# Realistic android robot head

**Who needs it and why**
- University labs that study how people talk with machines. They want a life-size human head that looks at a visitor, speaks and shows feeling.
- The labs alter and repair their own equipment.
- Volume: 6 a year.

**What it must do**
- Turn at least 80° each way; nod and tilt at least 25° each way.
- Follow a visitor with its eyes 35° to each side and 15° up and down. The lab's software needs pictures of what the eyes look at.
- Open its mouth 25 mm at the lips, and close it. Speak, blink, smile, frown and raise its brows.
- Run four hours a day, indoors.
- Leave control for three more actuators.
- Character: a bald man with a ring in his right eyebrow and one in his lower lip.

**What it must fit**
- At most 500 mm wide, 300 mm deep and 460 mm high at rest; at most 5 kg, for one person to carry.
- Stands on a table, or bolts down from below by four M6 screws on a 100 mm square.
- Runs from a 6 V supply of up to 25 A and one USB 3 port (5 V, 0.9 A).

**Safety and handling**
- Withstands a hand's 100 N on the crown, on a shoulder and on the stop control, and a finger's 10 N on an eye.
- One press stops all motion. Releasing it starts nothing, and the head must not drop.

**Service**
- The face comes off without tools. Any failed drive is replaced within an hour with hand tools.
- Labs may add a rear cover of up to 0.3 kg.

**Cost and maker**
- Parts under €5,000, for a price of €15,000.
- Built by a small animatronics workshop: no money for hard tooling, and one technician per head.

---

**What the brief asks of the structure**

1. **The worst load is a hand on a bowed head.** With the head level, 100 N on the crown acts 45 mm ahead of the neck's pivot and gives 4.5 N·m. On the forward stop that lever grows to 124 mm, and the moment to 12.4 N·m. The neck's metal parts are sized for this. The motors only have to move the head, which I estimate at 1.6 kg.

2. **Hobby servos drive everything.** Industrial actuators would use up €5,000 within a few axes. Three sizes, with stall torques of 1.5, 0.35 and 0.13 N·m, cover 20 axes, and a lab can buy spares anywhere. For four hours a day I rate each at a third of its stall torque.

**A neck that carries, and stays put without power**

3. **The post turns in its own bearings.** Standing it on the servo's shaft would be cheaper, but would put 12.4 N·m on a servo's small bearings. Two 6804 bearings with centres 22 mm apart see 12.4 / 0.022 = 560 N each. The 20 mm journal sees 32 × 12,400 / (π × 20³) = 16 MPa. A 1:1 gear pair brings in the servo's 200° of travel. The post gear's pin meets two dowels just past 90°.

4. **Two servos share nod and tilt.** One servo per axis is simpler. Should the springs of decision 5 fail, a 25° nod needs about 1.6 × 9.81 × (0.037 cos 25° + 0.06 sin 25°) = 0.9 N·m, with the centre of gravity taken as 37 mm ahead of the pivot and 60 mm above it. One servo through a 22:14 lever is rated at 0.8 N·m. Two on parallel pushrods give 1.6 N·m rated and 4.7 N·m at stall. A bronze cross on 4 mm pins joins an aluminium fork to the head block, and the fork's floor stops the head just past 30°.

5. **Springs balance the head.** Two tension springs behind the joint are stretched by 19.4 mm at 0.59 N/mm, so each pulls 11.4 N. At a lever of 25 mm they give 0.57 N·m, which balances 1.6 kg acting 37 mm forward. Fully bowed, 0.97 − 0.69 = 0.28 N·m is left for the servos' gears to hold when power is cut.

**Eyes that see what they look at**

6. **A camera sits behind each pupil.** One camera in the forehead would be simpler, but shows where the head points, not the gaze. A 6 mm square camera fits behind a 4 mm pupil in a 25 mm eyeball. One yoke tilts both eyes by 40° each way, and each eye pans by 45°.

7. **The lids follow the gaze.** At rest the upper lid's edge is 13° above straight ahead, and it rises by 18°. The pupil's half-width is 9°, so the view stays clear to 13 + 18 − 9 = 22°. The lower lid allows the same.

**A face that moves and comes off**

8. **Silicone skin hangs on 28 pairs of magnets.** Glue would hold better, but fails the demand for removal without tools. The skin is 5 mm thick, thinned to 2 mm at the cheeks, where the same stretch takes two fifths of the force. A nylon rim cast in round each eye keeps the opening on the lids.

9. **Cords pull the expressions.** Rigid rods can't get round the eyes and jaw; nylon cords in PTFE tubes can. A 9 mm horn gives 0.35 / 0.009 = 39 N. With a third lost in the tube, 26 N is left at stall and 8.6 N rated. The skin pulls each anchor back, so the brows only rise. Lowering them too would take four more servos, and with them every control channel kept free for the labs.

10. **The jaw has a 2:1 link.** A servo directly on the hinge would be rated at 0.5 N·m, and I estimate 0.6 N·m to stretch the cheeks. The link gives 1 N·m. Only the left side is driven, so that arm is thicker, and a rib and a bar carry its torque to the chin.

**Shoulders as housing and foot**

11. **The shoulder form hides power, voice and computer link.** It stands on a 3 mm steel plate of about 77,600 mm² × 3 mm × 7.85 g/cm³ = 1.8 kg, which keeps the weight low. Feet within the form's outline would be simpler, but let a hand tip the head. So four toes of the plate carry them 175 mm out to each side: the front ones 124 mm ahead of the post, under a hand on a bowed head, and the rear ones 80 mm behind it, nearly under a hand on a head that is turned aside and tilted back. Even a whole 100 N on one toe, 51 mm beyond the plate's edge, gives 100 × 51 / (28 × 3² / 6) = 121 MPa, against 235 for the steel.

12. **The stop breaks a self-holding relay.** Only the start button pulls the relay in again. The stop switch stands on the left shoulder and is pressed downward; on the rear panel, a hand's 100 N would push an unbolted head of 43 N along its table, perhaps off it. Neck servos have a fuse each, and every face servo's lead has a resettable one. The 24-channel controller leaves four channels spare.

**How six heads a year are made**

- **Skull, jaw, lids, eye yoke and carrier, shoulders:** sintered PA12, with no tooling. Sliding printed parts get 0.4 mm of play in all; running bores are reamed and hub faces milled.
- **Teeth, eyeballs, irises:** printed resin, for a smooth surface.
- **Skin:** poured cold between mould and core, so the mould bears little pressure.
- **Decks, racks, links, panel, base:** laser-cut sheet. Bends have a 2 mm inside radius.
- **Neck:** turned and milled aluminium, with pin holes reamed in line.
- **Bought:** servos, bearings, ball links, cameras, magnets, connectors, fasteners.

**Leads across moving joints**

- Pan servo leads have a slack loop between a tie on the yoke and one on the carrier.
- A twisted pair feeds the face servos and slides through a bush in the chest. A braided cable carries data.
- The neck servos' signals pass through keyed, latching plugs that fit no servo header.

**Assembly and service**

1. Fit bearings, post, housing and yaw drive to the base.
2. Clamp on the neck servos; add fork, cross, head block, pushrods and springs.
3. Fit panel, loudspeaker and boards, then the front shoulder form with the stop switch in it, and push the switch's two leads onto its tabs.
4. Build the eye unit on the bench. Screw the lower deck to the head block and the racks to the deck, mount the eye unit between them, then add top deck and controller.
5. Add skull and jaw, thread the cords and run every axis bare.
6. Pull on the skin, then screw on the back shell.

The back shell comes off by four screws, for fuses and, with the head turned aside, the two nod servos. For the yaw servo the two leads are pulled off the stop switch, the twisted pair is freed from the power board and the front shoulder form comes off too, and the neck is unscrewed from the base, since this servo leaves its plate downward. For eye and face servos the skin peels off, and skull and jaw come away forward.

**Check against the brief**

- **Turn, nod, tilt:** met singly, at 90°, 30° and 30°. Nod and tilt together must stay within 30°.
- **Gaze:** met, 45° sideways and 22° clear up and down. How far lids and skin crop the picture's edges at a sideways glance is to be tested.
- **Mouth:** met with the head level, missed with it fully bowed. The jaw's 20° opens the lips by 2 × 102 × sin 10° = 35 mm, but nod and jaw together must stay within 30° (25° with the chin over a shoulder), so a fully bowed head can't speak. Opening 25 mm takes 14° and leaves 16° of nod (11° over a shoulder): is that enough for the labs? At −2° the lips only just meet; to be tested in silicone.
- **Expressions and speech:** to be tested. The outer brow needs an estimated 8.6 N, all of its rating; if it takes more, the skin there must be thinned. The tubes of frown and lower lip bend through over 360°, which at a friction of 0.1 costs at least 1 − e^(−0.1 × 2π) = 47%, not a third: if the pull falls short, they need a straighter way.
- **Blink:** met; the lids close by 30 of the 32° between their edges, and the lash band covers most of the last 0.5 mm.
- **Character:** met; stainless wire rings pass through the skin at the right eyebrow and the lower lip.
- **Four hours a day:** to be tested.
- **Spare control:** met, four channels, which share one 1.1 A fuse.
- **Size:** met, 444 mm wide, 234 mm deep from base plate to nose, about 411 mm high.
- **Mass:** to be weighed; by estimate 4.4 kg.
- **Mounting:** met, by four M6 standoffs on a 100 mm square.
- **Supply:** met; all servos stalled draw 20.4 of the 25 A. The USB load is to be tested.
- **100 N on the crown:** the neck's metal holds, with 16 MPa in the journal against 276 for 6061-T6, and 570 N or 113 MPa in the fork's rear screw against 450 even for stainless; skull and servo frame are to be tested. Just short of the stop, each nod servo sees 12 × 14 / 22 / 2 = 3.8 N·m, against 1.5 at stall: its gears must prove to yield unharmed, or its horn must slip. A bowed head on a table doesn't tip, since the front feet stand under the hand, 124 mm ahead of the post; with feet at 66 mm it would (5.8 against at most 2.8 N·m). Nor does one turned aside and tilted back to its stop, with the hand 160 × sin 34° = 89 mm behind the post (0.9 against 2.9 N·m).
- **100 N on a shoulder:** it doesn't tip, even at the shoulder's edge, 222 mm out, since all four feet stand 175 mm out (4.7 against 7.5 − 1.0 = 6.5 N·m, with the head bowed over that shoulder). On feet 125 mm out it would tip beyond 125 + 54 = 179 mm. The shell is to be tested.
- **100 N on the stop:** whether the shell bears it is to be tested. The switch stands 150 mm out, between the feet, so pressing it can't tip the head. Pressed square to the shoulder's slope of 13.5°, it pushes sideways with 100 × sin 13.5° = 23.3 N. The feet then bear 43 + 97 = 140 N and need a friction of 23.3 / 140 = 0.17; rubber on a table has more.
- **10 N on an eye:** about 22 MPa in the yoke's beam and the carrier's leg, against about 48 for the nylon. The glued joints are to be tested.
- **Stop without dropping:** one press cuts the supply of all servos, and the relay meets the restart rule; holding is to be tested, and a brake added if a bowed head sinks.
- **Face off without tools:** met, since only magnets hold it. **Drive changed in an hour:** to be tested; the slow ones are the yaw servo, for which the neck comes off the base, and the face servos, whose cords must be reset.
- **Rear cover:** a stainless catch at the crown holds its upper edge. How the cover's weight shifts the neck's balance is to be tested.
- **Cost:** not costed; the parts must be priced against €5,000 before release. Hobby servos, one-way cords and printed shells serve it.

design.py (build123d, millimetres) builds the pieces and their assembly, and ends with product, the parts list, where each made piece names the folder of its shop programs. Its other words: bodies: what moves as one, the first standing still; joins: how the copies of a body hold; joints: a tree, each at 0 in the pose drawn; stops: copies that meet at the end of a range; loops: pins that close a linkage; couples: gears, screws, belts and cables; springs: their two ends; cables: drawn only; order: each copy with the way it comes from, and how far; show: about six seconds of the product at work; limbs: a latch, tab or flap that bends as part of its piece; yearly: how many are made in a year; spec: the ratings, loads, sizes and flows of such a product; drives: what moves each axis. Part 1 of 5:

FILE: design.py
import math
from bisect import bisect
from collections import namedtuple
from functools import cache
from itertools import accumulate

from build123d import *

# X points out of the face and Y to its left. X counts from the ear canal, Z from under the chin, which is CHIN above the floor.
CHIN = 181
SIDES = {1: "left", -1: "right"}
X, Y, Z = Vector(1, 0, 0), Vector(0, 1, 0), Vector(0, 0, 1)

# ---------------------------------------------------------------- the sculpt, alike on both sides and without pores
EYE_X, EYE_Y, EYE_Z, EYE_R = 70, 32, 119, 12.5
LID_IN, LID_OUT, SOCKET_R, SKIN_LID_R = 13.1, 14, 14.5, 15.7
SKIN_T, SKIN_THIN, SKULL_T = 5, 2, 2.5
# the skin is thinned from inside where the jaw stretches it, in a band from the mouth to the ear: x, z, half height
CHEEK_BAND = [(0, 66, 10), (25, 61, 20), (50, 53, 17), (68, 49, 11), (82, 50, 7)]
APRON = (62, 14)  # and behind and below this x and z, where it hangs free and folds against the neck
BACK_X, CORE_Z = -30, 116  # the head's sections are widest at BACK_X, and its inner surfaces shrink toward CORE_Z
HEAD_HALF = (122, 75, 114)
# z, front, half width, fullness
HEAD = [(1, 25, 12, 2), (2.5, 50, 22, 2), (4.5, 67, 30, 2), (7, 76, 35, 2), (12, 82, 41, 2.1), (21, 85, 48, 2.15), (30, 85, 53, 2.2),
        (41, 87, 58, 2.35), (52, 89, 62, 2.5), (62, 90, 65, 2.6), (72, 91, 67.5, 2.7), (84, 90, 70, 2.8), (96, 89, 72.5, 2.85), (108, 88, 74, 2.8),
        (120, 90, 74.5, 2.7), (133, 94, 74.5, 2.55), (146, 94, 73.5, 2.45), (159, 91, 71, 2.4), (173, 86, 67, 2.3), (186, 80, 62, 2.25),
        (198, 72, 55, 2.2), (209, 62, 46, 2.2), (217, 52, 38, 2.2), (224, 35, 28, 2.1), (229, 20, 16, 2), (231, 0, 10, 2)]
# z and x of the skin's rear edge
RIM = [(-10, 62), (2, 46), (6, 37), (11, 31), (21, 24), (41, 13), (64, 5), (73, -1), (86, -12), (104, -17), (133, -17), (150, -13), (173, -8),
       (200, -4), (215, -1), (224, 4), (240, 17)]
# swellings and hollows of the bone: x, y, z, radius across, radius up, height
BONES = [(78, 47, 94, 21, 19, 4), (83, 34, 74, 16, 18, 2.5), (48, 62, 64, 24, 20, -2), (48, 64, 142, 22, 20, -2), (83, 40, 135, 18, 9, 2.5),
         (93, 15, 136, 14, 9, 1.5), (84, 9, 18, 13, 10, 2), (80, 30, 175, 22, 18, 1), (85, 24, 119, 14, 12, -6.5), (76, 42, 117, 13, 10, -3),
         (24, 52, 36, 18, 16, 1)]
# the nose's ridge: z, x, half width 10 behind it
NOSE = [(64, 76, 7), (70, 92, 6), (72.5, 99, 6), (74.5, 106, 7), (77, 111, 9.5), (81, 114.5, 11.5), (86, 115, 12), (92, 112, 11.5), (100, 106, 10.5),
        (111, 98, 10), (121, 93, 11), (128, 93, 14), (136, 91, 18), (146, 82, 20)]
NOSE_WING = (102, 10.5, 82, 8.5, 8, 13)  # x, y, z, half width and half height at that depth, depth
NOSTRIL, NOSTRIL_HALF = (101, 8, 76), (5.5, 2.6, 3.6)
MOUTH_Z, MOUTH_HALF, MOUTH_GAP, MOUTH_END = 52.5, 25, 3.4, 0.6  # the slit's ends are round, so that they don't tear
# ridges and folds that run across the face: y, z, half width, height
FOLDS = [[(0, 56, 2.8, 2.4), (2, 56.1, 2.8, 2.4), (6, 56.6, 3, 2.4), (16, 55.5, 2.6, 1.6), (24, 53.5, 2, 0.3), (28, 53, 2, 0)],  # upper lip
         [(0, 63, 9, 3), (3, 63, 9, 3), (12, 62, 9, 2.2), (24, 58, 8, 0.4), (32, 56, 7, 0)],  # above it
         [(0, 46.5, 5, 5), (3, 46.5, 5, 5), (9, 46.8, 4.8, 4.4), (17, 48.4, 4, 2.4), (24, 50.5, 3, 0.3), (28, 52, 3, 0)],  # lower lip
         [(0, 52.5, 1.6, -2.6), (16, 52.5, 1.4, -2.4), (24, 52.5, 1.3, -2.2), (27, 52.5, 1.8, -1.3), (32, 52, 3, 0)],  # between the lips
         [(0, 36, 4.5, -1.2), (10, 36, 4.5, -1.2), (20, 35, 5, -0.5), (30, 32, 5, 0)],  # above the chin
         [(16, 121, 1, 0), (22, 124.5, 1, -0.7), (31, 127, 1, -0.7), (41, 124, 1, -0.9), (48, 120, 1, -1.1), (53, 117, 1, 0)],  # lid crease
         [(45, 118, 1, 0), (48, 116.5, 1, -0.9), (51, 115, 1, -0.9), (55, 113.5, 1, 0)],  # out of the eye's corner
         [(0, 200, 5, -0.8), (10, 201, 5, -0.7), (24, 204, 5, 0)],  # between forehead and crown
         [(17, 125, 3, 0), (26, 129, 3.5, 0.6), (38, 129, 4, 1.6), (47, 124.5, 4, 1.2), (56, 119, 3, 0)],  # hood of the eye
         [(16, 113, 2.5, 0), (24, 108, 3, -0.4), (34, 106, 3, -0.4), (48, 109, 3, 0)]]  # under the eye
# those that run down it: z, y, half width, height
FURROWS = [[(57, 0, 3, 0), (60, 0, 3.4, -0.9), (66, 0, 2.8, -0.7), (71, 0, 2, 0)],  # philtrum
           [(57, 6, 2.6, 0), (60, 5.5, 2.6, 0.4), (67, 4.5, 2.4, 0.3), (72, 4, 2, 0)],
           [(44, 33, 5, 0), (54, 32, 5, -0.4), (68, 27, 5, -0.6), (82, 20, 4, -1.2), (94, 15, 4, 0)],  # beside nose and mouth
           [(54, 35, 2, 0), (58, 33, 2, -0.8), (62, 30.5, 2, -0.6), (66, 28, 2, 0)],  # dimple
           [(73, 16, 1.3, 0), (77, 19.5, 1.3, -1), (83, 20.5, 1.3, -1.3), (89, 18, 1.3, 0)]]  # round the nose's wing
# spacing of the sculpt's sections up the profile, and of their points from the middle outward
FINE_ROWS = [(0, 4), (30, 3), (42, 1.3), (50, 0.9), (58, 1.1), (68, 1.5), (74, 0.9), (88, 1.5), (102, 2.5), (110, 1.6), (122, 1.1), (129, 1.1), (138, 3), (160, 7), (232, 6)]
FINE_COLUMNS = [(0, 1.6), (14, 1.2), (22, 1.2), (28, 1.8), (52, 1.8), (72, 6), (110, 11), (170, 14)]
# the skin ends at the lids' creases, and painted shells are their margins: y from the eye's centre, top and bottom edge
EYE_SLIT = [(-11.8, -0.8, -0.8), (-8.5, 6, -4.8), (-2, 8, -7.2), (4, 7.6, -7), (9.5, 4.6, -4.6), (13, -1, -1)]
EAR_AT, EAR_FLARE = (-6, 80, 100), 24
# round the ear from its back, over the top: angle, radius, radius of its root, height of its rolled rim
EAR = [(-12, 16, 7, 3.2), (18, 20, 8, 3.6), (37, 25, 10, 3.8), (53, 29, 13, 3.8), (66, 31, 17, 3.8), (81, 31, 21, 3.8), (93, 30, 24, 3.8), (105, 27, 25, 3.6),
       (118, 22, 24, 3.4), (137, 16.5, 22, 2.6), (174, 15.5, 23, 1.6), (203, 20, 25, 0.4), (220, 27, 28, 0.4), (231, 31, 28, 0.6), (242, 31.5, 25, 0.8),
       (254, 28, 20, 1), (270, 22, 13, 1.4), (302, 16, 8, 2.4)]
# its ridges and hollows: half width, height, and a way through points (back, up)
EAR_RELIEF = [(2.6, 3, [(-4, 17), (1.5, 13), (6, 7), (6.5, -0.5), (2, -8), (-6, -10)]), (4, 1.6, [(6, 9), (7, 16), (4, 21)]),
              (5.5, -4.5, [(-2, 7), (-2, -1), (-7, -1)]), (2.6, -3.5, [(-8, 2), (-10, -3), (-13.5, -7.5)]), (2.2, 3, [(-8, 11), (-5, 5), (-2, 2)]),
              (7, 1.8, [(-6, -19), (-13, -20)]), (3, 1.5, [(-13, 1), (-14, -1)])]
# an eyebrow: y, z, half height, how far it stands off the skin
BROW = [(8, 132.5, 2, 0.8), (12, 134, 4.4, 2.8), (20, 136.5, 4, 4), (30, 139.5, 3.6, 5), (40, 141.5, 3.4, 5), (47, 140, 2.8, 2.4), (52, 135.5, 3.2, 1.8),
        (57, 129, 2.2, 1.2), (59.5, 125, 0.8, 0.6)]
BROW_TUFTS, LASHES, LASH_L, LASH_HALF, LASH_ANGLE = 30, 14, 8, 7.5, -8
LOW_LASHES, LOW_LASH_Y, LOW_LASH = 6, (1, 11), (4, -25)  # the few under the outer half of each eye: their span, length and angle
BROW_ROOTS, ROOT_D, ROOT_L = (1, 3, 4, 6), 1.5, 2.5  # the rows at which bundles of hair are needled into the skin
LASH_ROOT = (0.7, 0.9)  # diameter and depth
RING_WIRE, RING_R, RING_TURN = 1, 5.5, 240
RINGS = [(-51, 137, 35, -0.4), (15, 46, -18, 2.8)]  # in brow and lip: y, z, slant, depth of the centre

# ---------------------------------------------------------------- bought servos
# case: length, width, shaft from its end, depth under the lugs, lug, top, gear cap; lugs: length, hole pitch, hole rows, hole; horn: face, thickness, hub
Servo = namedtuple("Servo", "length width shaft below lug top cap span pitch rows hole face arm hub")
MICRO = Servo(23, 12, 6, 15.5, 2, 5.5, 8.5, 32.4, 28, (0,), 2.3, 13, 3, 6.5)  # sub-micro case, 23 x 12 x 24
MINI = Servo(29, 13, 6.5, 19, 2, 8, 11, 41, 36, (0,), 2.3, 16, 2, 7)  # mini case, 29 x 13 x 30
STANDARD = Servo(40, 20, 10, 27, 2.5, 9, 11, 54.5, 48, (-5, 5), 3.4, 17, 3, 9)  # standard case, 40 x 20 x 38, holes 48 x 10
VOLTS, STALL = 6, {MICRO: 0.4, MINI: 0.8, STANDARD: 2.5}  # amperes
TAP_DRILL = {2: 1.6, 3: 2.5, 4: 3.3}
CASE_PLAY, PLAY, PRINT_PLAY = 0.3, 0.2, 0.4  # round a servo in its window; between machined faces that run; in all, between printed ones
LEAD_NOTCH = (1.4, 4.5)  # at the rear end of a servo's window
CLINCH, CLINCH_HOLE, CLINCH_SHANK, INSERT_D, INSERT_L = (6.3, 1.5), 4.2, 0.9, 4, 4  # M3 self-clinching nuts and heat-set inserts
CORD_TRAVEL, CORD_HORN, NECK_HORN, DISC_D, DISC_PCD = 11, 9, 14, 20, 14

# ---------------------------------------------------------------- base and shoulder form
POST_X, POST_D, PIVOT_Z = -25, 24, 62
TOES, TOE_R = {-80: -65, 124: 54}, 14  # the feet's x from the post, and the x to which the toe that carries each runs back into the base plate
FOOT_D, FOOT_H, BASE_T, FEET = 20, 6, 3, [(x, y) for x in TOES for y in (-175, 175)]
BASE_TOP = FOOT_H + BASE_T - CHIN
BASE_EDGE = 0.4  # the chamfer round both faces of the base plate
# z, back and front from the post, half width, fullness
BUST = [(BASE_TOP, -94, 102, 222, 2.4), (-138, -93, 101, 221, 2.4), (-112, -89, 95, 217, 2.3), (-92, -82, 85, 203, 2.15), (-77, -75, 76, 172, 2),
        (-64, -68, 68, 122, 2), (-54, -62, 62, 86, 2), (-43, -55, 53, 61, 2), (-31, -48, 44, 48, 2), (-19, -42, 35, 38, 2), (-8, -36, 24, 27, 2)]
BUST_T, NECKLINE = 2.5, (12, 50, 43)  # the opening's centre, half length and half width
NECKLINE_R = 0.5  # its upper edge, over which the leads hang, is rounded
PAIR_HOLE, BUSH_Z, BUSH = (50, -56), -97, (8, 5.6, 9)  # where the twisted pair goes in, and the bush that it slides in
BUST_SCREWS = [(x, side * y) for x, y in ((88, 86), (4, 213)) for side in SIDES]
SEAM_X, SEAM_WALL, SEAM_SCREWS = -20, 4, [(side * y, z) for y, z in ((110, -71), (209, -150)) for side in SIDES]  # the back comes off, for fuses and neck servos
SEAM_HOLE, SEAM_RECESS, SEAM_SLOT = 3.6, 6.6, 1  # the back's screw holes (ISO 273 coarse) and head recesses are slots, longer by so much along Y for the prints' shrinkage
CLIP_D, CLIP_WALL, CLIP_W, CLIP_TAB = 4.5, 1, 9.5, 8.5
CABLE_CLIPS = {"trunk": (-8, -74, -90), "pair": (33, -32, 0), "neck leads": (-16, 76, 0)}  # on the base plate: x, y, and the way the tab points
BENCH_SQUARE, STANDOFF = 100, (8.7, 6, 8)  # four self-clinching M6 standoffs, 1 short of the feet, on which it is bolted to a torso or bench from below
PANEL_X, PANEL_W, PANEL_H, PANEL_FOOT, PANEL_HOLE, PANEL_PITCH, PANEL_Z = -85, 160, 44, 18, 19, 62, 25  # M19 panel parts
# the stop switch stands on the left shoulder, square to its slope, on a pad of that diameter and thickness
SWITCH_AT, SWITCH_WAY, SWITCH_PAD = (0, 150, -70), Z.rotate(Axis.X, -13.5), (30, 6)
START_Y, START_D = -36, 12  # M12 push button
PANEL_SCREWS = [(PANEL_X + 12, side * 20) for side in SIDES]
SPEAKER_AT, SPEAKER_D, SPEAKER_PITCH = (4, -135), 50, 42
POWER_AT, POWER_SIZE, POWER_HOLES, SPACER_H = (-11, 145), (80, 70), (72, 62), 12
NECK_HEADER, NECK_CHANNELS, PULSE_HEADER, POWER_IN, POWER_OUT, BUTTON_SOCKET = (-10.5, -28), 3, (0.4, -29), (-23, -29), (13, -29), (-23, 29)  # on the power board
# Molex Micro-Fit 3.0, three poles in a row, for the neck's pulses: it is keyed and latches, and its pitch fits no servo header
FIT_PITCH, FIT_BODY, FIT_SILO, FIT_CATCH = 3, (9.8, 4.2), (2.4, 7), (1.4, 1.3, 3)  # width and thickness; a pole's side and length; the catch's width, height and end
FIT_PLUG_L, FIT_SOCKET_L, FIT_HEADER_L, FIT_PEG, FIT_HOLES = 7, 17, 10, (6, 1.96), (1.02, 1.27)  # a peg's x and y; the board's holes for pins and pegs
INTERFACE_AT, INTERFACE_SIZE, INTERFACE_HOLES = (-46, -120), (40, 64), (32, 56)
DATA_IN, TRUNK_OUT, SPEAKER_OUT, JST_PITCH = (0, 27), (15, 8), (0, -27), 2  # JST PH sockets on the interface board

# ---------------------------------------------------------------- neck
BEARING_BORE, BEARING_D, BEARING_W = 20, 32, 7  # 6804
HOUSING_D, HOUSING_H, HOUSING_LIP, LIP_BORE, HOUSING_PCD, SPIGOT_H = 56, 32, 3, 29, 45, 2
HOUSING_TOP = BASE_TOP + HOUSING_H
SPACER_L = HOUSING_H - HOUSING_LIP - 2 * BEARING_W
HOUSING_THREAD, POST_THREAD = (9, 11), (8, 10)  # tapped, drilled
PRESS_HOLE, RUNNING_HOLE, PILOT_L, COUNTERBORE, CORNER_R = 3.98, 4.03, 4, (6, 5.6), 3
CLIP_T, CLIP_GROOVE, CLIP_LUG, POST_END = 1.2, 19, 4, 3.5  # DIN 471 20 x 1.2, whose lugs need a bore of 28.4
YAW_PLATE_T, MODULE, TEETH, GEAR_W, GEAR_HUB, GEAR_HUB_L, BACKLASH = 3, 1, 48, 6, 32, 11, 0.08
YAW_CENTRES = MODULE * TEETH
YAW_PLAY = 0.1  # round the yaw servo's case, which its window places
YAW_SERVO_Z = HOUSING_TOP - STANDARD.lug
GEAR_Z = YAW_SERVO_Z + STANDARD.face
PIN_D, CROSS_PIN_L, CROSS_PIN_Z, STOP_ANGLE, STOP_SEAT = 4, 40, GEAR_Z - 6, 76.5, 10
STOP_SLOT = 5  # the length of the yaw plate's slot for the second stop pin, which points at the first
HOOD_X, HOOD_HALF, HOOD_Z = POST_D / 2 + 2, 28, (GEAR_Z - 8, GEAR_Z + GEAR_W + 3.5)  # inside the hood that keeps fingers and wires out of the gears
HORN_Z, CLAMP_T, CLAMP_BOSS, CLAMP_WEB, CLAMP_EAR, CLAMP_SLIT, PINCH_X = -74, 7, 34, 8, (26, 14), 2, -20.5
BALL_X, BALL_Y, BALL_D, BALL_STAND, SOCKET_L = 22, 20, 7, 5.7, 19
NECK_SERVO_X, NECK_SERVO_Y = BALL_X - BALL_STAND - STANDARD.face, BALL_Y + NECK_HORN
ROD_L, ROD_THREAD = PIVOT_Z - HORN_Z - 21, 14
CROSS = (22, 14, 10)
FORK_FLOOR, FORK_BASE, FORK_R, FORK_TAIL, FORK_SCREW_X, PILOT_D = -12.6, -28, 6, -23, 7.5, 6  # the floor stops the head just past 30 degrees
BLOCK_ROOF, BLOCK_TOP, BLOCK_HALF, BLOCK_SQUARE, BLOCK_TAIL, BAR_HALF, STEM_HALF, TAIL_HALF, CHEEK_T = 13, 19, 19.5, 30, -36, 4.5, 6, 5, 5.1
# the springs balance the head in pitch and roll, so that the servos' gears hold it where it is when the power is cut
SPRING_PINS = [(-18, -24.5), (-32, 15.5)]  # x and z from the pivot, on fork and head block
# 0.59 N/mm; they are stretched by 5 or more over the neck's range, and stay taut as far as stops and pushrods let a hand tip the head
SPRING_Y, SPRING_D, SPRING_WIRE, SPRING_COILS, SPRING_EYE = 25, 13.6, 1.1, 13, 5.1  # their closed eyes are smaller inside than the clips on the pins' ends
SPRING_FREE = (SPRING_COILS + 3) * SPRING_WIRE + 2 * SPRING_EYE
SPRING_PIN_L, SPRING_PIN_D, SPRING_SEAT, SPRING_COLLAR = 60, 3.8, 4.02, (6, 3)  # only the seat is tight; a sleeve on the collar presses it home
SPRING_GROOVE, SPRING_GROOVE_W, SPRING_CLIP_Y = 2.6, 2, SPRING_Y + 3  # clips DIN 6799 2.3

# ---------------------------------------------------------------- servo frame
SHEET_T, DECK_T, BEND_R = 2, 3, 2
DECK_Z, TOP_DECK_Z = PIVOT_Z + BLOCK_TOP, 181
DECK_TOP = DECK_Z + DECK_T
DECK = [(-46, 24), (-35, 48), (21, 48), (24, 55), (36, 55), (40, 26), (63, 11)]  # the left half of its outline
TOP_DECK = [(-60, 15), (-40, 22), (-36, 34), (-24, 42), (12, 42), (30, 16)]
RACK_Y, RACK_X, RACK_FLANGE, RACK_SCREW_Y, RACK_TOP_X = 43, (-30, 16), 12, 35.5, (-23, 11)
RACK_SCREWS, TOP_SCREWS = (-22, 7), (-17, 5)
RACK_SERVO_X, RACK_SERVO_Z = -15.5, (99, 116, 133)
JAW_SERVO, JAW_WING = (-23, 153), (-42, 138, 168)  # its shaft; the left rack's wing for it: x, from z, to z
NUT_STRIP = (7, 17, 3)  # behind the rack, for two of its screws
BROW_SERVOS = {"inner": (14, 8, -1), "outer": (-16, 24, 1)}  # shaft x, y, and the way the case points
SKULL_SCREW, CARRIER_SCREWS, HOLDER_SCREW = (30, 50), (0, 56), (-28.5, 25)
SKULL_PEG, CARRIER_PEGS, DECK_PEG, DECK_PEG_HOLE = (30, 43), (8, 48), (2.4, 1.8), 3  # they place skull and eye unit on the deck; a peg's tip and length
BOARD_X, BOARD_Z, BOARD_SIZE, BOARD_HOLES, BOARD_T = -34.4, 115, (74, 56), (67, 49), 1.6
PITCH, CHANNELS, HEADER_X, HEADER_Y, PLUG_L = 2.54, 12, -13, 21.5, 14  # 0.1 inch servo plugs
TERMINAL, TRUNK_SOCKET, CAMERA_SOCKETS = (31, -6), (17, -21.5), [(10.5, 21.5), (22.5, 21.5)]  # on the controller
TERMINAL_PITCH, TERMINAL_HALF, TERMINAL_Z, SOCKET_H = 5.08, 5, 4, 8
TIE_AT, TIE_BAND, TIE_ROOM, TAB_NECK = 43, (2.5, 1), 2.3, 8  # a servo lead takes TIE_ROOM under a tie
BOARD_TAB = [(0, TAB_NECK / 2), (7.5, TAB_NECK / 2), (7.5, 6), (11, 6)]  # half of the hammer head in front of the terminal, to which the feed is tied
# the fitting behind the crown: a strap with a pale gusset in its fold, a catch with a screw, and a tie mount
STRAP_W, STRAP = 32, [(16, 213), (-38, 213), (-71, TOP_DECK_Z + SHEET_T + 1), (-40, TOP_DECK_Z + SHEET_T + 1)]
STRAP_SCREW_X, CROWN_SCREW_X, CROWN_SCREW_Y = -47, 10, 7
CATCH_W, CATCH_T, CATCH = 28, 1.5, [(16, 214.75), (-4, 214.75), (-14, 221), (-37, 221), (-46, 214.5)]
CATCH_SCREW, GUSSET_H = (-29, -8), 6.5

# ---------------------------------------------------------------- eye unit, from the middle between the eyes
AXLE_D, AXLE_HALF, AXLE_GROOVE, ECLIP_T = 3, 19.2, 2.3, 0.6  # DIN 6799 2.3
AXLE_TIGHT, AXLE_RUNS, END_PLAY, HUB_PROUD = 2.97, 3.03, 0.15, 0.35  # only the hubs' milled faces meet; the sintered faces beside them stand back
YOKE_ARM, FORK_LEG, LOW_HUB_W, TOP_HUB_W = 2.4, (7, 10), 3.1, 3.9
YOKE_HUB, LOW_HUB = FORK_LEG[0] - END_PLAY, (FORK_LEG[1] + END_PLAY, FORK_LEG[1] + END_PLAY + LOW_HUB_W)
TOP_HUB = (LOW_HUB[1] + END_PLAY, LOW_HUB[1] + END_PLAY + TOP_HUB_W)
HUB_R, TONGUE, TONGUE_R, BEAM_X, EYE_PIN_D = 3, (1.7, 5.3), 2.6, (-15, -11.5), 2
BEAM_Z, STALK_R = (-2, 3.8), 5.8
EYE_WALL, EYE_BACK, IRIS_D, IRIS_X, PUPIL_D, CAMERA = 1.2, -1.8, 12, 9.6, 4, (6, 5)  # the camera is square
EYE_PIN_TIGHT, EYE_PIN_RUNS = 1.97, 2.03
CAMERA_LEAD_D, CAMERA_LEAD_Z, LEAD_SLOT, PIN_COLLAR = 1.1, -1.4, 1.6, 3.8  # the lead lies in a slot that is open toward the nose, round a collar on the pivot pin
GIMBAL_Z, PAN_CRANK, PAN_ANGLE, PAN_SERVO = (-4, 8), 8, 118, (-26, 26.5)
PAN_PAD_Z = GIMBAL_Z[0] + MICRO.face - MICRO.lug
TILT_LEVER, TILT_SERVO_X, TILT_FACE = 11, -56.5, -1.7
COLUMN_X, COLUMN_HALF = (TILT_SERVO_X - 18, TILT_SERVO_X - 10), 6
YOKE_TIE_Y, COLUMN_TIE_Z = 21, -20  # the pan servos' leads are tied to the yoke's beam, near the axle, and to the carrier's column
SPINE_HALF, LID_LINK, LID_LEVER_W = 3.5, 32, 4
LID_FACE = SPINE_HALF + MICRO.face
TOP_LEVER, LOW_LEVER = (17, 86), (17, -77)  # length, angle up from straight ahead
TOP_LID, LOW_EDGE = (13, 70), -19  # the angles that an upper shell spans, and that of a lower one's edge
LOW_TURN = TOP_LID[0] + LOW_EDGE  # a lower lid is an upper one, turned over and then down by so much
LUG = [(1, 3.4), (1, 10.2), (2.2, 10.2), (2.2, 11.1), (-1.6, 11.1), (-4.6, 10), (-4.6, 5.6), (-2, 3.4)]  # a lid's seat on its arm, under the ledge that squares it
LUG_Y, LID_TAB, LID_SCREW = 19.3, (1.6, 21), (16.4, 7.6)  # the lug's end; the tab's thickness and end; y and z of the screw
# height of the servo, length and angle of its horn
LID_SERVOS = {"left upper lid": (25, TILT_LEVER, -100), "right upper lid": (41, TILT_LEVER, -140), "lower lids": (-22, PAN_CRANK, 90)}
LID_SLOTS, SLOT_FLOOR = dict(zip(LID_SERVOS, (-1, 1, 1))), 3.4  # each lies in a slot that is open below or above, so that its lead needn't pass through
LEVER_R, LINK_T, LINK_R, LINK_HOLE, LINK_GAP = 2.4, 1.5, 2.7, 3, 0.25  # on shoulder screws 3 x 2
JAW_LINK_T, JAW_LINK_R, JAW_PIN_D = 2, 4, 4  # on shoulder screws 4 x 2.5

# ---------------------------------------------------------------- skull, jaw and what moves the skin
JAW_HINGE, JAW_LEVER, JAW_T, JAW_BOSS_R, JAW_RANGE = (-5, 82), 28, 3.5, 6.5, [-2, 20]  # the lips meet at -2
# the servo works the jaw from the left: that arm is wider and doubled on the outside, and a rib and a bar under the shelf carry its torque to the chin
JAW_HUB_R, JAW_ARM, PIVOT_RECESS = 8.5, (13, -10), 7  # the left arm's half width; an arm's end from the hinge; for the left pivot's head
JAW_DOUBLER = (2, 21, 0.7)  # its thickness, its length along the lever, and its share of the arm; it ends short of link and skin
JAW_RIB, JAW_RIB_Z, JAW_BAR_W = [(5, 51), (16, 51), (47, 35)], 36, 8  # the rib's inner face in plan; the underside of rib and bar
# the jaw is open below and its corners are cut back, for post and pushrods in a full nod or lean with the mouth open by 15 degrees
THROAT, THROAT_HALF = [(20, 0), (20, 40), (40, 40), (85, 0)], 27
JAW_CORNER = [(0, 0), (0, 38), (22, 32), (40, 22), (60, 22), (60, 0)]
JAW_FACE = RACK_Y + STANDARD.face
SKULL_EDGE, JAW_EDGE = [(-60, 92), (8, 92), (24, 76), (50, 60), (54, 60), (54, 57), (120, 57)], [(-60, 75), (12, 75), (30, 58), (55, 46), (70, 44), (120, 44)]
ORBIT, RIM_TONGUE = (29.5, 118.5, 41, 33, 11), [(-20, 149), (-16.5, 168)]  # y, z, width, height, corner; x and z of the pale tongue at the rim
PALATE_Z, JAW_SHELF_Z, SHELF_T, SHELF_X = 57, 44, 2, 47
# upper and lower teeth: half axes of the arch, height of their edge, and their widths; the lower ones close behind the upper
ARCH_X, UPPER_TEETH, LOWER_TEETH = 48, ((33, 26), 54, (8.5, 6.5, 7.5, 7, 7)), ((28, 20), 52.2, (5.5, 6, 7, 7, 7))
UPPER_PEG, LOWER_PEG, PEG_D, PEG_HOLE = (72, 16.5), (60, 17), 3, 3.6  # the gums are glued on their faces with epoxy, which also fills the pegs' holes
FLAP = [(38, -21, -1, 42, 47.5), (76, -34, 12, 47, 50)]  # the pale shell under the ear: z, x from, x to, y from, y to
FLAP_SCREWS, TRUNK_D = (-16, -6), 4.5
SADDLE_AT, SADDLE = (-16, 36, 60), (4.5, 7, 2.5)  # inside the pale shell, for the trunk cable's tie: the middle of its face; its width, its height, and the bridge over its slot
GUIDE_RIB, GUIDE_Y, TUBE_D, CORD_D = (17, 22), 56, 2, 0.6
TUBE_STOP, CORD_HOLE = 1, 1.2  # each end of a tube stands on a wall, through which only the cord passes
FERRULE = (2.5, TUBE_D, 4)  # PTFE takes no glue: a brass sleeve is crimped on each end of a tube, and that is glued into the socket
# eyes in a ledge on each side of the jaw keep the flexing of its three tubes away from their sockets: their y; their x, z and diameter; the way through a left one
TUBE_EYES, TUBE_EYE, EYE_WAY = {"left frown": 37, "right frown": -37, "lower lip": -31.5}, (34, 37.5, 3.2), (4, -3, -7)
EYE_LEDGE, TUBE_SLOT = (9, 3), (3.2, 12)  # a ledge's width and thickness; the width and length of the slot in which a tube bends away from its socket
BROW_RIB, BROW_GUIDES, BROW_GUIDE_Z = (28, 33), {"inner": 17, "outer": 30}, 199.5
STOPPER_HOLE, DRIVER_HOLE = 5.5, 4.8  # for a driver on each horn's screw stopper, and on the screws of the jaw's anchors
SHELF_SLOT, WASHER_NOTCH = (5.2, 12, 30), 7  # the jaw's shelf is open over a frown's driver (width, from and to behind the anchor) and over its washer
# anchors: y, z, slant of the pull from straight up, travel, what they slide in
ANCHORS = {**{f"{name} {what}": (side * y, z, slant, travel, on) for side, name in SIDES.items() for what, y, z, slant, travel, on in (
    ("inner brow", 20, 154, 0, CORD_TRAVEL, "head"), ("outer brow", 46, 156, 15, CORD_TRAVEL, "head"),
    ("smile", 37, 68, 40, CORD_TRAVEL, "head"), ("frown", 23, 29, 150, CORD_TRAVEL, "jaw"))},
    "upper lip": (0, 68, 0, 6, "head"), "lower lip": (0, 30, 180, 6, "jaw")}
PAD_D, PAD_TOP, LAND, LAND_BACK, STEM, GUIDE, GUIDE_DEPTH = 9, 0.5, -2.1, -4.6, (6, 4.4), (5.3, 10.3), -7
PAD_TAIL, WASHER, WASHER_Z = 3.5, (10, 2.4, 0.8), LAND_BACK - 1  # cord and skin tip an anchor onto its tail and the washer's front edge
# a socket is cast into the skin over each magnet of skull, jaw and anchors, which stands SOCKET_DEPTH deep in it and takes the side pull
SOCKET_D, SOCKET_DEPTH, SKIN_MAGNET, FLANGE_D, FLANGE_Z = 10, 1, (8, 1.5), 16, (0.7, 1.5)
FLANGE_HOLES = (6, 2, 12.2)  # number, diameter and pitch circle; the silicone runs through them
MAGNET, MAGNET_RISE, MAGNETS = (6, 2), 0.2, [(side * y, z) for side in SIDES for y, z in ((47, 204), (63, 176), (72.3, 138), (68, 103), (24, 190))]
CHIN_MAGNET = (39, 27)  # y and z; by these two, and by its three anchors, the jaw takes the chin along
# a stiff rim is cast into the skin round each eye, and keeps the opening on the lids while brow and cheek move
EYE_MAGNETS, RIM_COLLAR = [(6.5, 122), (60, 121), (26, 96)], 0.4  # y and z of its sockets, and how far they stand above their magnets
RIM_BAR = (4.6, 2.6, 2.7)  # width and thickness of its bars, and their depth in the skin
RIM_WAYS = [[(14, 123), (20, 126), (26, 130), (33, 131), (41, 131), (48, 128.5), (54, 124)], [(54, 115), (48, 108), (41, 104), (33, 101)], [(20, 105), (14, 114)]]  # from each socket to the next
CHEEK_PAD, CHEEK_PAD_AT = (18, 3), (46, 92)


# ---------------------------------------------------------------- curves and bodies of the sculpt
def curve(table):
    """The other columns of a table as a smooth function of its first, which passes through the rows and never overshoots them."""
    keys = [row[0] for row in table]
    rates = [[(v - u) / (b[0] - a[0]) for u, v in zip(a[1:], b[1:])] for a, b in zip(table, table[1:])]
    slopes = [rates[0], *([2 * p * q / (p + q) if p * q > 0 else 0 for p, q in zip(a, b)] for a, b in zip(rates, rates[1:])), rates[-1]]

    def at(key):
        k = min(max(bisect(keys, key) - 1, 0), len(keys) - 2)
        h = keys[k + 1] - keys[k]
        t = min(max((key - keys[k]) / h, 0), 1)
        return [(1 + 2 * t) * (1 - t) ** 2 * a + t * (1 - t) ** 2 * h * p + t * t * (3 - 2 * t) * b + t * t * (t - 1) * h * q
                for a, b, p, q in zip(table[k][1:], table[k + 1][1:], slopes[k], slopes[k + 1])]
    return at


def blend(a, b, radius):
    """The higher of two surfaces, with a fillet between them."""
    return max(a, b) + max(radius - abs(a - b), 0) ** 2 / (4 * radius)


def bell(distance, width):
    return math.exp(-min((distance / width) ** 2, 50))


def eased(table, reach):
    """The same curve with its steps ironed out over that reach."""
    plain, first, last = curve(table), table[0][0], table[-1][0]

    def at(key):
        step = max(min(reach, (key - first) / 2, (last - key) / 2), 0) / 3
        near = [[w / 64 * v for v in plain(key + k * step)] for k, w in zip(range(-3, 4), (1, 6, 15, 20, 15, 6, 1))]
        return [sum(column) for column in zip(*near)]
    return at


head_row, nose_row, rim_x, band_row = eased(HEAD, 15), eased(NOSE, 2.4), curve(RIM), curve(CHEEK_BAND)
fold_rows, furrow_rows = [eased(t, 4) for t in FOLDS], [eased(t, 4) for t in FURROWS]


def levels(spacing):
    """Heights from chin to crown, at the given spacing along the profile."""
    out, z, run = [HEAD[0][0]], HEAD[0][0], 0
    while z < HEAD[-1][0]:
        run += math.hypot(0.05, head_row(z + 0.05)[0] - head_row(z)[0]) / spacing(z)
        z += 0.05
        if run >= 1:
            out, run = [*out, z], run - 1
    return [*out[:-1], HEAD[-1][0]]


def swollen(x, y, z, front, half, n):
    """That point of a plain section, moved out by the bone's swellings."""
    nx, ny = (max(x - BACK_X, 0) / (front - BACK_X)) ** (n - 1) / (front - BACK_X), math.copysign((abs(y) / half) ** (n - 1), y) / half
    lift = sum(h * bell(z - bz, up) * bell(math.hypot(x - bx, y - side * by), across)
               for bx, by, bz, across, up, h in BONES for side in SIDES) / math.hypot(nx, ny)
    return x + lift * nx * (x > BACK_X + 0.01), y + lift * ny, z


def bone_row(z, shares):
    """Points of the left half of the bare head's section at z, at the given shares of the way from the middle to the back."""
    front, half, n = head_row(z)
    fine = []
    for t in (k * math.pi / 320 for k in range(161)):
        r = (abs(math.cos(t)) ** n + math.sin(t) ** n) ** (-1 / n)
        fine.append((BACK_X + (front - BACK_X) * r * math.cos(t), half * r * math.sin(t)))
    run = [0, *accumulate(math.dist(a, b) for a, b in zip(fine, fine[1:]))]
    along = curve([(s / run[-1], *p) for s, p in zip(run, fine)])
    return [swollen(*along(share), z, front, half, n) for share in shares]


def bone_point(y, z):
    front, half, n = head_row(z)
    return swollen(BACK_X + (front - BACK_X) * (1 - (abs(y) / half) ** n) ** (1 / n), y, z, front, half, n)


def sunk(point, depth):
    """The point that lies that deep under a point of the bare head."""
    return tuple(c + (p - c) * (1 - depth / half) for p, c, half in zip(point, (BACK_X, 0, CORE_Z), HEAD_HALF))


def tangent_plane(surface, y, z, slant=0):
    """The plane that touches a surface; its X runs up the steepest way, or slants from that by so many degrees toward the ear."""
    up, across = Vector(surface(y, z + 0.5)) - Vector(surface(y, z - 0.5)), Vector(surface(y + 0.2, z)) - Vector(surface(y - 0.2, z))
    normal = across.cross(up).normalized()
    return Plane(surface(y, z), x_dir=(Z - normal * normal.Z).rotate(Axis((0, 0, 0), normal), -slant if y > 0 else slant), z_dir=normal)


def skull_point(y, z):
    return sunk(bone_point(y, z), SKIN_T)


def skin_point(y, z):
    x, across, _ = bone_point(y, z)
    return flesh(x, abs(across), z), across, z


def flesh(x, y, z):
    """How far forward the skin lies over that point of the bare head: nose, lids and lips."""
    if x < 50:
        return x
    ridge, width = nose_row(z)
    wx, wy, wz, wide, high, deep = NOSE_WING
    bridge = ridge - 10 * ((y * y + 4) ** 0.9 - 4 ** 0.9) / width ** 1.8
    wing = wx - deep * (((y - wy) / wide) ** 2 + ((z - wz) / high) ** 2) ** 1.5
    if NOSE[0][0] < z < NOSE[-1][0]:
        x = blend(blend(x, bridge, min(max((z - 68) / 3, 2), 9)), wing, 3)
    off = math.hypot(y - EYE_Y, z - EYE_Z)
    edge = SKIN_LID_R - 1
    lid = math.sqrt(SKIN_LID_R ** 2 - min(off, edge) ** 2) - 2.6 * max(off - edge, 0) - max(off - edge, 0) ** 2
    x = blend(x, EYE_X + lid, 3)
    for row in fold_rows:
        middle, wide, height = row(y)
        x += height * bell(z - middle, wide)
    for row in furrow_rows:
        middle, wide, height = row(z)
        x += height * (bell(y - middle, wide) + bell(y + middle, wide)) / (1 + (middle == 0))
    return x


def both_sides(row):
    return [(x, -y, z) for x, y, z in row[:0:-1]] + row


def face_rows():
    rows, columns, run = curve(FINE_ROWS), curve(FINE_COLUMNS), [0]
    while run[-1] < FINE_COLUMNS[-1][0]:
        run.append(run[-1] + columns(run[-1])[0])
    shares = [s / run[-1] for s in run]
    return [both_sides([(flesh(*p), p[1], z) for p in bone_row(z, shares)]) for z in levels(lambda z: rows(z)[0])]


def ear_rings():
    """Rings of the left ear, from the floor of its bowl out to its rim, and round the back to its root in the head."""
    around = eased([(a + turn, *rest) for turn in (-360, 0, 360) for a, *rest in EAR], 9)
    flare = math.radians(EAR_FLARE)
    plane = Plane(EAR_AT, x_dir=(-math.cos(flare), math.sin(flare), 0), z_dir=(math.sin(flare), math.cos(flare), 0))
    ways = [(wide, high, [row(k / 10) for k in range(10 * len(points) - 9)])
            for wide, high, points in EAR_RELIEF for row in [curve([(k, *p) for k, p in enumerate(points)])]]
    rings = [[] for _ in range(32)]
    for angle in range(0, 360, 4):
        radius, root, rim = around(angle)
        way = Vector(1, 0, 0).rotate(Axis.Z, angle)
        inset = [radius - 1.5 - (radius - 7) * k / 19 for k in range(20)] + [4.6, 3.8, 3, 2.2, 1.4, 0.6]
        points = []
        for depth in inset:
            p = way * (radius - depth)
            height = sum(high * bell(min(math.dist((p.X, p.Y), q) for q in path), wide) for wide, high, path in ways)
            height += rim * bell(depth - 2.4, 2.5) - 1.5 - 2 * bell(depth, 1.2)
            points.append(plane.from_local_coords((p.X, p.Y, height if points else -5.2)))
        points += [plane.from_local_coords(way * (radius - depth) + Vector(0, 0, z)) for depth, z in ((0, -2.4), (0.6, -4))]
        z = EAR_AT[2] + way.Y * root
        foot = Vector(EAR_AT[0] - way.X * root, 62 + (z - 70) / 7, z)
        points += [points[-1] * 0.6 + foot * 0.4, points[-1] * 0.15 + foot * 0.85, foot - Vector(0, 3, 0), foot - Vector(0, 9, 0)]
        for ring, p in zip(rings, points):
            ring.append(p)
    run = [0, *accumulate(sum((p - q).length for p, q in zip(a, b)) / len(a) for a, b in zip(rings, rings[1:]))]
    spokes = [eased([(s, *p) for s, p in zip(run, spoke)], 1.5) for spoke in zip(*rings)]
    return [[Vector(*spoke(run[-1] * k / 47)) for spoke in spokes] for k in range(48)]


def lofted(rows):
    """A body through sections that are closed across the back."""
    knots = [0] * 3 + list(range(len(rows[0]) - 2)) + [len(rows[0]) - 3] * 3
    return Solid.make_loft([Wire([Edge.make_bspline(row, knots, 3), Edge.make_line(row[-1], row[0])]) for row in rows])


@cache
def face_body():
    return lofted(face_rows())


def thinning(x, y, z):
    """By how much the skin is thinned under that point of the bare head."""
    middle, half = band_row(x)
    cheek = bell((z - middle) ** 2, half ** 2) * (1 - bell(y ** 2, MOUTH_HALF ** 2))
    apron = bell(max(x - APRON[0], 0), 6) * bell(max(z - APRON[1], 0), 4)
    return (SKIN_T - SKIN_THIN) * max(cheek, apron)


@cache
def bone_body(depth, core=False):
    """What lies that deep under the bare head's surface; the skin's core swells where the skin is thin."""
    shares = [(k / 24) ** 1.2 for k in range(25)]
    rows = [[sunk(p, depth - core * thinning(*p)) for p in bone_row(z, shares)] for z in levels(lambda z: 7)]
    return lofted([both_sides([*row[:-1], (BACK_X - depth / 5, *row[-1][1:])]) for row in rows])


def closed_ring(ring):
    """A smooth outline through a ring of points, in two halves."""
    half, edges = len(ring) // 2, []
    for start in (0, half):
        ways = [(ring[k + 1] - ring[k - 1]) / 2 for k in (start, half - start)]
        edges.append(Edge.make_spline((ring * 2)[start:start + half + 1], ways, parameters=list(range(half + 1)), scale=False))
    return Wire(edges)


@cache
def ear_body():
    return Solid.make_loft([closed_ring(ring) for ring in ear_rings()])


@cache
def behind_rim(forward=0):
    """All that lies behind the skin's rear edge, or behind a line so much further forward."""
    edge = [(rim_x(z)[0] + forward, z) for z in range(RIM[0][0], RIM[-1][0] + 1, 10)]
    with BuildPart() as body:
        with BuildSketch(Plane.XZ):
            with BuildLine():
                Spline(*edge)
                Polyline(edge[-1], (-150, edge[-1][1]), (-150, edge[0][1]), edge[0])
            make_face()
        extrude(amount=150, both=True)
    return body.part


def almond(x, y, z, top, bottom, size=1):
    return Wire([Edge.make_spline([(x, y + u * size, z + v * size) for u, v in edge]) for edge in (top, bottom)])


@cache
def face_openings():
    """The partings of the lids, which widen toward the front, and of the lips, and the nostrils."""
    top, bottom = [(y, up) for y, up, _ in EYE_SLIT], [(y, down) for y, _, down in EYE_SLIT]
    eye = Solid.make_loft([almond(EYE_X + x, EYE_Y, EYE_Z, top, bottom, size) for x, size in ((1, 0.9), (24, 1.12))], True)
    with BuildSketch(Plane((66, 0, MOUTH_Z), x_dir=Y, z_dir=X)) as slit:
        with BuildLine():
            for side in SIDES:
                ThreePointArc((-MOUTH_HALF, side * MOUTH_END), (0, side * MOUTH_GAP / 2), (MOUTH_HALF, side * MOUTH_END))
                ThreePointArc((side * MOUTH_HALF, -MOUTH_END), (side * (MOUTH_HALF + MOUTH_END), 0), (side * MOUTH_HALF, MOUTH_END))
        make_face()
    mouth = Solid.extrude(slit.sketch.face(), X * 40)
    nostril = Pos(NOSTRIL) * Rot(0, -8, -28) * Rot(0, 0, 180) * Solid.make_sphere(1).transform_geometry(
        Matrix([[NOSTRIL_HALF[0], 0, 0, 0], [0, NOSTRIL_HALF[1], 0, 0], [0, 0, NOSTRIL_HALF[2], 0], [0, 0, 0, 1]]))
    return [mouth, eye, eye.mirror(Plane.XZ), nostril, nostril.mirror(Plane.XZ)]


def eye_sockets():
    return [Pos(EYE_X, side * EYE_Y, EYE_Z) * Rot(0, 0, 180) * Solid.make_sphere(SOCKET_R) for side in (1, -1)]


# ---------------------------------------------------------------- features that many pieces share
CUT = Mode.SUBTRACT
STANDING = (Align.CENTER, Align.CENTER, Align.MIN)


def block(xs, ys, zs, mode=Mode.ADD):
    with Locations((min(xs), min(ys), min(zs))):
        Box(max(xs) - min(xs), max(ys) - min(ys), max(zs) - min(zs), align=Align.MIN, mode=mode)


def boss(at, way, d, length, mode=Mode.ADD):
    with Locations(Plane(at, z_dir=way)):
        Cylinder(d / 2, length, align=STANDING, mode=mode)


def bore(at, way, d, length):
    boss(at, way, d, length, CUT)


def threaded(at, way, d, depths):
    """A blind thread, with its tap drill beyond it."""
    bore(at, way, d, depths[0])
    bore(at, way, TAP_DRILL[d], depths[1])


def slab(plane, outline, start, end, mode=Mode.ADD):
    """A polygon on that plane, drawn out from start to end."""
    face = plane.offset(start) * Face(Wire.make_polygon(outline))
    extrude(face, end - start, dir=plane.z_dir, mode=mode)


def arm(plane, a, b, radius, start, end, mode=Mode.ADD):
    """A bar with round ends from a to b on that plane."""
    with BuildSketch(plane.offset(start), mode=Mode.PRIVATE) as bar:
        SlotCenterPoint(((a[0] + b[0]) / 2, (a[1] + b[1]) / 2), b, 2 * radius)
    extrude(bar.sketch, end - start, dir=plane.z_dir, mode=mode)


def turned(outline, mode=Mode.ADD):
    """An outline of (radius, z), revolved about Z."""
    revolve(Plane.XZ * Face(Wire.make_polygon(outline)), Axis.Z, mode=mode)


def deck_peg(x, y, z):
    """It hangs from that point, and is tapered, so that the screws draw it to the middle of its hole."""
    tip, length = DECK_PEG
    with Locations(Plane((x, y, z), z_dir=-Z)):
        Cone(DECK_PEG_HOLE / 2, tip / 2, length, align=STANDING)


def strip(path, thickness, radius, width):
    """Sheet that is bent along a middle line in XZ."""
    with BuildSketch(Plane.XZ, mode=Mode.PRIVATE) as side:
        with BuildLine():
            FilletPolyline(*path, radius=radius + thickness / 2)
        trace(line_width=thickness)
    extrude(side.sketch, width / 2, both=True)


def polar(radius, angle):
    return radius * math.cos(math.radians(angle)), radius * math.sin(math.radians(angle))


def corners(width, height, x=0, y=0):
    return [(x + a * width / 2, y + b * height / 2) for a in SIDES for b in SIDES]


def whole(half):
    return [*half, *[(x, -y) for x, y in half[::-1]]]


def lug_holes(servo):
    """Where a servo's lugs are screwed down, along and across its case from the shaft."""
    return [(servo.length / 2 - servo.shaft + end * servo.pitch / 2, row) for end in (-1, 1) for row in servo.rows]


def servo_window(servo, x, y, way, play=CASE_PLAY, notch=True):
    """The opening for a servo whose shaft is at x, y and whose case points that way along X, with the notch that lets its lead through."""
    with Locations((x + way * (servo.length / 2 - servo.shaft), y)):
        Rectangle(servo.length + 2 * play, servo.width + 2 * play, mode=CUT)
        if notch:
            with Locations((-servo.length / 2 - play, 0)):
                Rectangle(2 * LEAD_NOTCH[0], LEAD_NOTCH[1], mode=CUT)


def holes(places, d):
    with Locations(*places):
        Circle(d / 2, mode=CUT)


SIDE_VIEW = Plane.XZ  # its normal is -Y, so that a span of y from a to b runs from -b to -a
HOUSING_SCREWS = [polar(HOUSING_PCD / 2, 45 + 90 * k) for k in range(4)]
STOP_PINS = [polar(HOUSING_PCD / 2, side * STOP_ANGLE) for side in SIDES]
GEAR_SCREWS = [polar(DISC_PCD / 2, 90 * k) for k in range(4)]
CLIP_SCREWS = [(x + dx, y + dy) for x, y, turn in CABLE_CLIPS.values() for dx, dy in [polar(CLIP_TAB, turn)]]
BASE_TAPS = PANEL_SCREWS + CLIP_SCREWS + corners(SPEAKER_PITCH, SPEAKER_PITCH, *SPEAKER_AT)
YAW_TAPS = [(YAW_CENTRES + u, v) for u, v in lug_holes(STANDARD)]
BOARD_SPACERS = corners(*POWER_HOLES, *POWER_AT) + corners(*INTERFACE_HOLES, *INTERFACE_AT)
BLOCK_SCREWS = corners(BLOCK_SQUARE, BLOCK_SQUARE)
ANCHOR_PLANES = {name: tangent_plane(skull_point, y, z, slant) for name, (y, z, slant, _, _) in ANCHORS.items()}
MAGNET_PLANES = [tangent_plane(skull_point, y, z).offset(MAGNET_RISE) for y, z in MAGNETS]
CHIN_PLANES = [tangent_plane(skull_point, side * CHIN_MAGNET[0], CHIN_MAGNET[1]).offset(MAGNET_RISE) for side in SIDES]
EYE_PLANES = {side: [tangent_plane(skull_point, side * y, z).offset(MAGNET_RISE) for y, z in EYE_MAGNETS] for side in SIDES}
RIM_PLANES = [*EYE_PLANES[1], *EYE_PLANES[-1]]

CHEEK_PLANES = [tangent_plane(skull_point, side * CHEEK_PAD_AT[0], CHEEK_PAD_AT[1]).offset(-CHEEK_PAD[1] - 0.4) for side in SIDES]


# ---------------------------------------------------------------- skin, hair and rings
def make_skin():
    with BuildPart() as skin:
        add(face_body())
        add(behind_rim(), mode=CUT)
        add(both_ears())
        add(bone_body(SKIN_T, core=True), mode=CUT)
        add(eye_sockets(), mode=CUT)
        add(face_openings(), mode=CUT)
        add(socket_pockets(), mode=CUT)
        add(piercings(), mode=CUT)
    return skin.part


def both_ears():
    return [ear_body(), ear_body().mirror(Plane.XZ)]


def piercings():
    """The holes that grip the hair and the rings."""
    roots = [root for side in SIDES for root in brow_roots(side, ROOT_D - 0.1) + lash_roots(side, LASH_ROOT[0] - 0.1)]
    return [*roots, *(ring_place(*ring) * make_ring(RING_WIRE - 0.1) for ring in RINGS)]


def brow_roots(side, d):
    return [Solid.make_cylinder(d / 2, ROOT_L + 1.2, Plane(Vector(skin_point(side * BROW[k][0], BROW[k][1])) - X * ROOT_L, z_dir=X)) for k in BROW_ROOTS]


def ring_place(y, z, slant, depth):
    plane = tangent_plane(skin_point, y, z, slant)
    return Plane(plane.origin - plane.z_dir * depth, x_dir=-plane.z_dir, z_dir=plane.y_dir).location * Rot(0, 0, (360 - RING_TURN) / 2)


def anchor_plane(name):
    """An anchor at rest, at the start of its slot."""
    plane = ANCHOR_PLANES[name]
    return Plane(plane.origin - plane.x_dir * ANCHORS[name][3] / 2, x_dir=plane.x_dir, z_dir=plane.z_dir)


def socket_planes():
    """The faces of the sockets: on the anchors, on the skull and on the chin."""
    return [*(anchor_plane(name).offset(PAD_TOP) for name in MINIS), *MAGNET_PLANES, *CHIN_PLANES]


def socket_body(bottom=0):
    count, d, circle = FLANGE_HOLES
    with BuildPart() as body:
        with BuildSketch(Plane.XY.offset(FLANGE_Z[0])):
            Circle(FLANGE_D / 2)
            with PolarLocations(circle / 2, count):
                Circle(d / 2, mode=CUT)
        extrude(amount=FLANGE_Z[1] - FLANGE_Z[0])
        boss((0, 0, bottom), Z, SOCKET_D, SOCKET_DEPTH + SKIN_MAGNET[1] - bottom)
    return body.part


def socket_bores(plane):
    """The skin's magnet lies on a ledge, against which the other one pulls it."""
    bore(plane.origin, plane.z_dir, MAGNET[0] + 0.3, SOCKET_DEPTH)
    bore(plane.offset(SOCKET_DEPTH).origin, plane.z_dir, SKIN_MAGNET[0] + 0.2, 2 * SKIN_MAGNET[1])


def make_skin_socket():
    with BuildPart() as socket:
        add(socket_body())
        socket_bores(Plane.XY)
    return socket.part


def buried_bar(points, width, thickness, depth):
    """An oval bar that runs through those y and z, so deep under the bare head's surface and flat to it, from within one socket to within another."""
    lines = [Edge.make_spline([Vector(sunk(bone_point(y, z), depth)) + tangent_plane(bone_point, y, z).z_dir * out for y, z in points]) for out in (0, 1)]
    short = SOCKET_D / 4 / lines[0].length
    path, guide = (line.trim(short, 1 - short) for line in lines)
    start = Plane(path @ 0, x_dir=(path % 0).cross(guide @ 0 - path @ 0), z_dir=path % 0)
    return Solid.sweep(Face(Wire([Edge.make_ellipse(width / 2, thickness / 2, start)])), path, mode=Wire([guide]))


@cache
def eye_rim_body(bottom=0):
    """The left one, with its sockets solid."""
    with BuildPart() as rim:
        for plane in EYE_PLANES[1]:
            boss(plane.offset(bottom).origin, plane.z_dir, SOCKET_D, SOCKET_DEPTH + SKIN_MAGNET[1] + RIM_COLLAR - bottom)
        for start, between, end in zip(EYE_MAGNETS, RIM_WAYS, [*EYE_MAGNETS[1:], EYE_MAGNETS[0]]):
            add(buried_bar([start, *between, end], *RIM_BAR))
    return rim.part


def both_eye_rims(bottom=0):
    return [eye_rim_body(bottom), eye_rim_body(bottom).mirror(Plane.XZ)]


def make_eye_rim(side):
    """The silicone closes round its bars, and its three sockets stand over magnets of the skull."""
    with BuildPart() as rim:
        add(eye_rim_body())
        for plane in EYE_PLANES[1]:
            socket_bores(plane)
        if side < 0:
            mirror(about=Plane.XZ, mode=Mode.REPLACE)
    return rim.part


def socket_pockets():
    pocket = socket_body(-3)
    return [*(plane * pocket for plane in socket_planes()), *both_eye_rims(-3)]


def magnet_seats(planes):
    """A low boss for each socket, and in it the magnet's pocket."""
    add([Solid.make_cylinder(PAD_D / 2, 2, plane.offset(-2)) for plane in planes])
    add([Solid.make_cylinder(MAGNET[0] / 2 + 0.1, MAGNET[1], plane.offset(SOCKET_DEPTH - MAGNET[1])) for plane in planes], mode=CUT)


def make_eyebrow(side):
    """Tufts of hair that lie toward the temple."""
    way = eased([(k, *row) for k, row in enumerate(BROW)], 0.5)
    sections = []
    for k in range(2 * BROW_TUFTS + 1):
        y, z, half, high = way(k * (len(BROW) - 1) / (2 * BROW_TUFTS))
        tuft = 1.12 + 0.1 * math.sin(k * 1.7) if k % 2 else 0.78
        lean = min(half, (BROW[-1][0] - y) / 3 + 0.3) * 0.7
        ring = []
        for up, off in ((-1, 0), (-0.75, 0.6), (0, 1), (0.8, 0.7), (1, 0), (0, 0)):
            plane = tangent_plane(skin_point, side * (y + up * lean), z + up * half * (0.5 + tuft / 2))
            ring.append(plane.origin + plane.z_dir * (off * high * tuft - 0.15))
        flat = Plane(ring[2], x_dir=ring[4] - ring[0], z_dir=(ring[4] - ring[0]).cross(ring[2] - ring[5]))
        sections.append(Wire.make_polygon([p - flat.z_dir * (p - flat.origin).dot(flat.z_dir) for p in ring]))
    with BuildPart() as brow:
        add(Solid.make_loft(sections, ruled=True))
        add(brow_roots(side, ROOT_D))
    return brow.part


def make_lashes():
    """A band on the upper lid's edge, with hairs that curl up from it. The eye's centre is its origin."""
    out, up, along, curl, sections = swung(TOP_LID[0]), swung(TOP_LID[0] + 90), swung(LASH_ANGLE), swung(LASH_ANGLE + 90), []
    for k in range(-LASHES, LASHES + 1):
        y = LASH_HALF * k / LASHES
        root, rim = (Y * y + out * math.sqrt(r * r - y * y) for r in (LID_IN + 0.1, LID_OUT + 0.3))
        reach = LASH_L * (1 - (y / LASH_HALF) ** 2 / 3) if k % 2 else 1.2
        hair = [rim + along * a + curl * b for a, b in ((reach * 0.55, reach * 0.04), (reach, reach * 0.25), (reach * 0.6, -0.3))]
        sections.append(Wire.make_polygon([root, rim, *hair, rim - up * 0.4, root - up * 0.4]))
    with BuildPart() as lashes:
        add(Solid.make_loft(sections, ruled=True))
    return lashes.part


def lash_line(side, share, under):
    """The point of the skin so far under the edge of an eye's opening, at that share of the lower lashes' span."""
    across = LOW_LASH_Y[0] + (LOW_LASH_Y[1] - LOW_LASH_Y[0]) * share
    y, z = EYE_Y + across, EYE_Z + curve(EYE_SLIT)(across)[1] - under
    return Vector(flesh(bone_point(y, z)[0], y, z), side * y, z)


def lash_roots(side, d):
    depth = LASH_ROOT[1]
    return [Solid.make_cylinder(d / 2, depth + 0.5, Plane(lash_line(side, (k + 0.5) / LOW_LASHES, 1) - X * depth, z_dir=X)) for k in range(0, LOW_LASHES, 2)]


def make_lower_lashes(side):
    """Single hairs on a band, whose roots are needled into the skin."""
    steps, sections = 6 * LOW_LASHES, []
    for k in range(steps + 1):
        top, foot = (lash_line(side, k / steps, under) - X * 0.1 for under in (0.8, 1.2))
        sections.append(Wire.make_polygon([top, top + swung(LOW_LASH[1]) * (LOW_LASH[0] if k % 6 == 3 else 0.4), foot]))
    with BuildPart() as lashes:
        add(Solid.make_loft(sections, ruled=True))
        add(lash_roots(side, LASH_ROOT[0]))
    return lashes.part


def make_ring(wire=RING_WIRE):
    with BuildPart() as ring:
        with BuildSketch(Plane.XZ):
            with Locations((RING_R, 0)):
                Circle(wire / 2)
        revolve(axis=Axis.Z, revolution_arc=RING_TURN)
    return ring.part
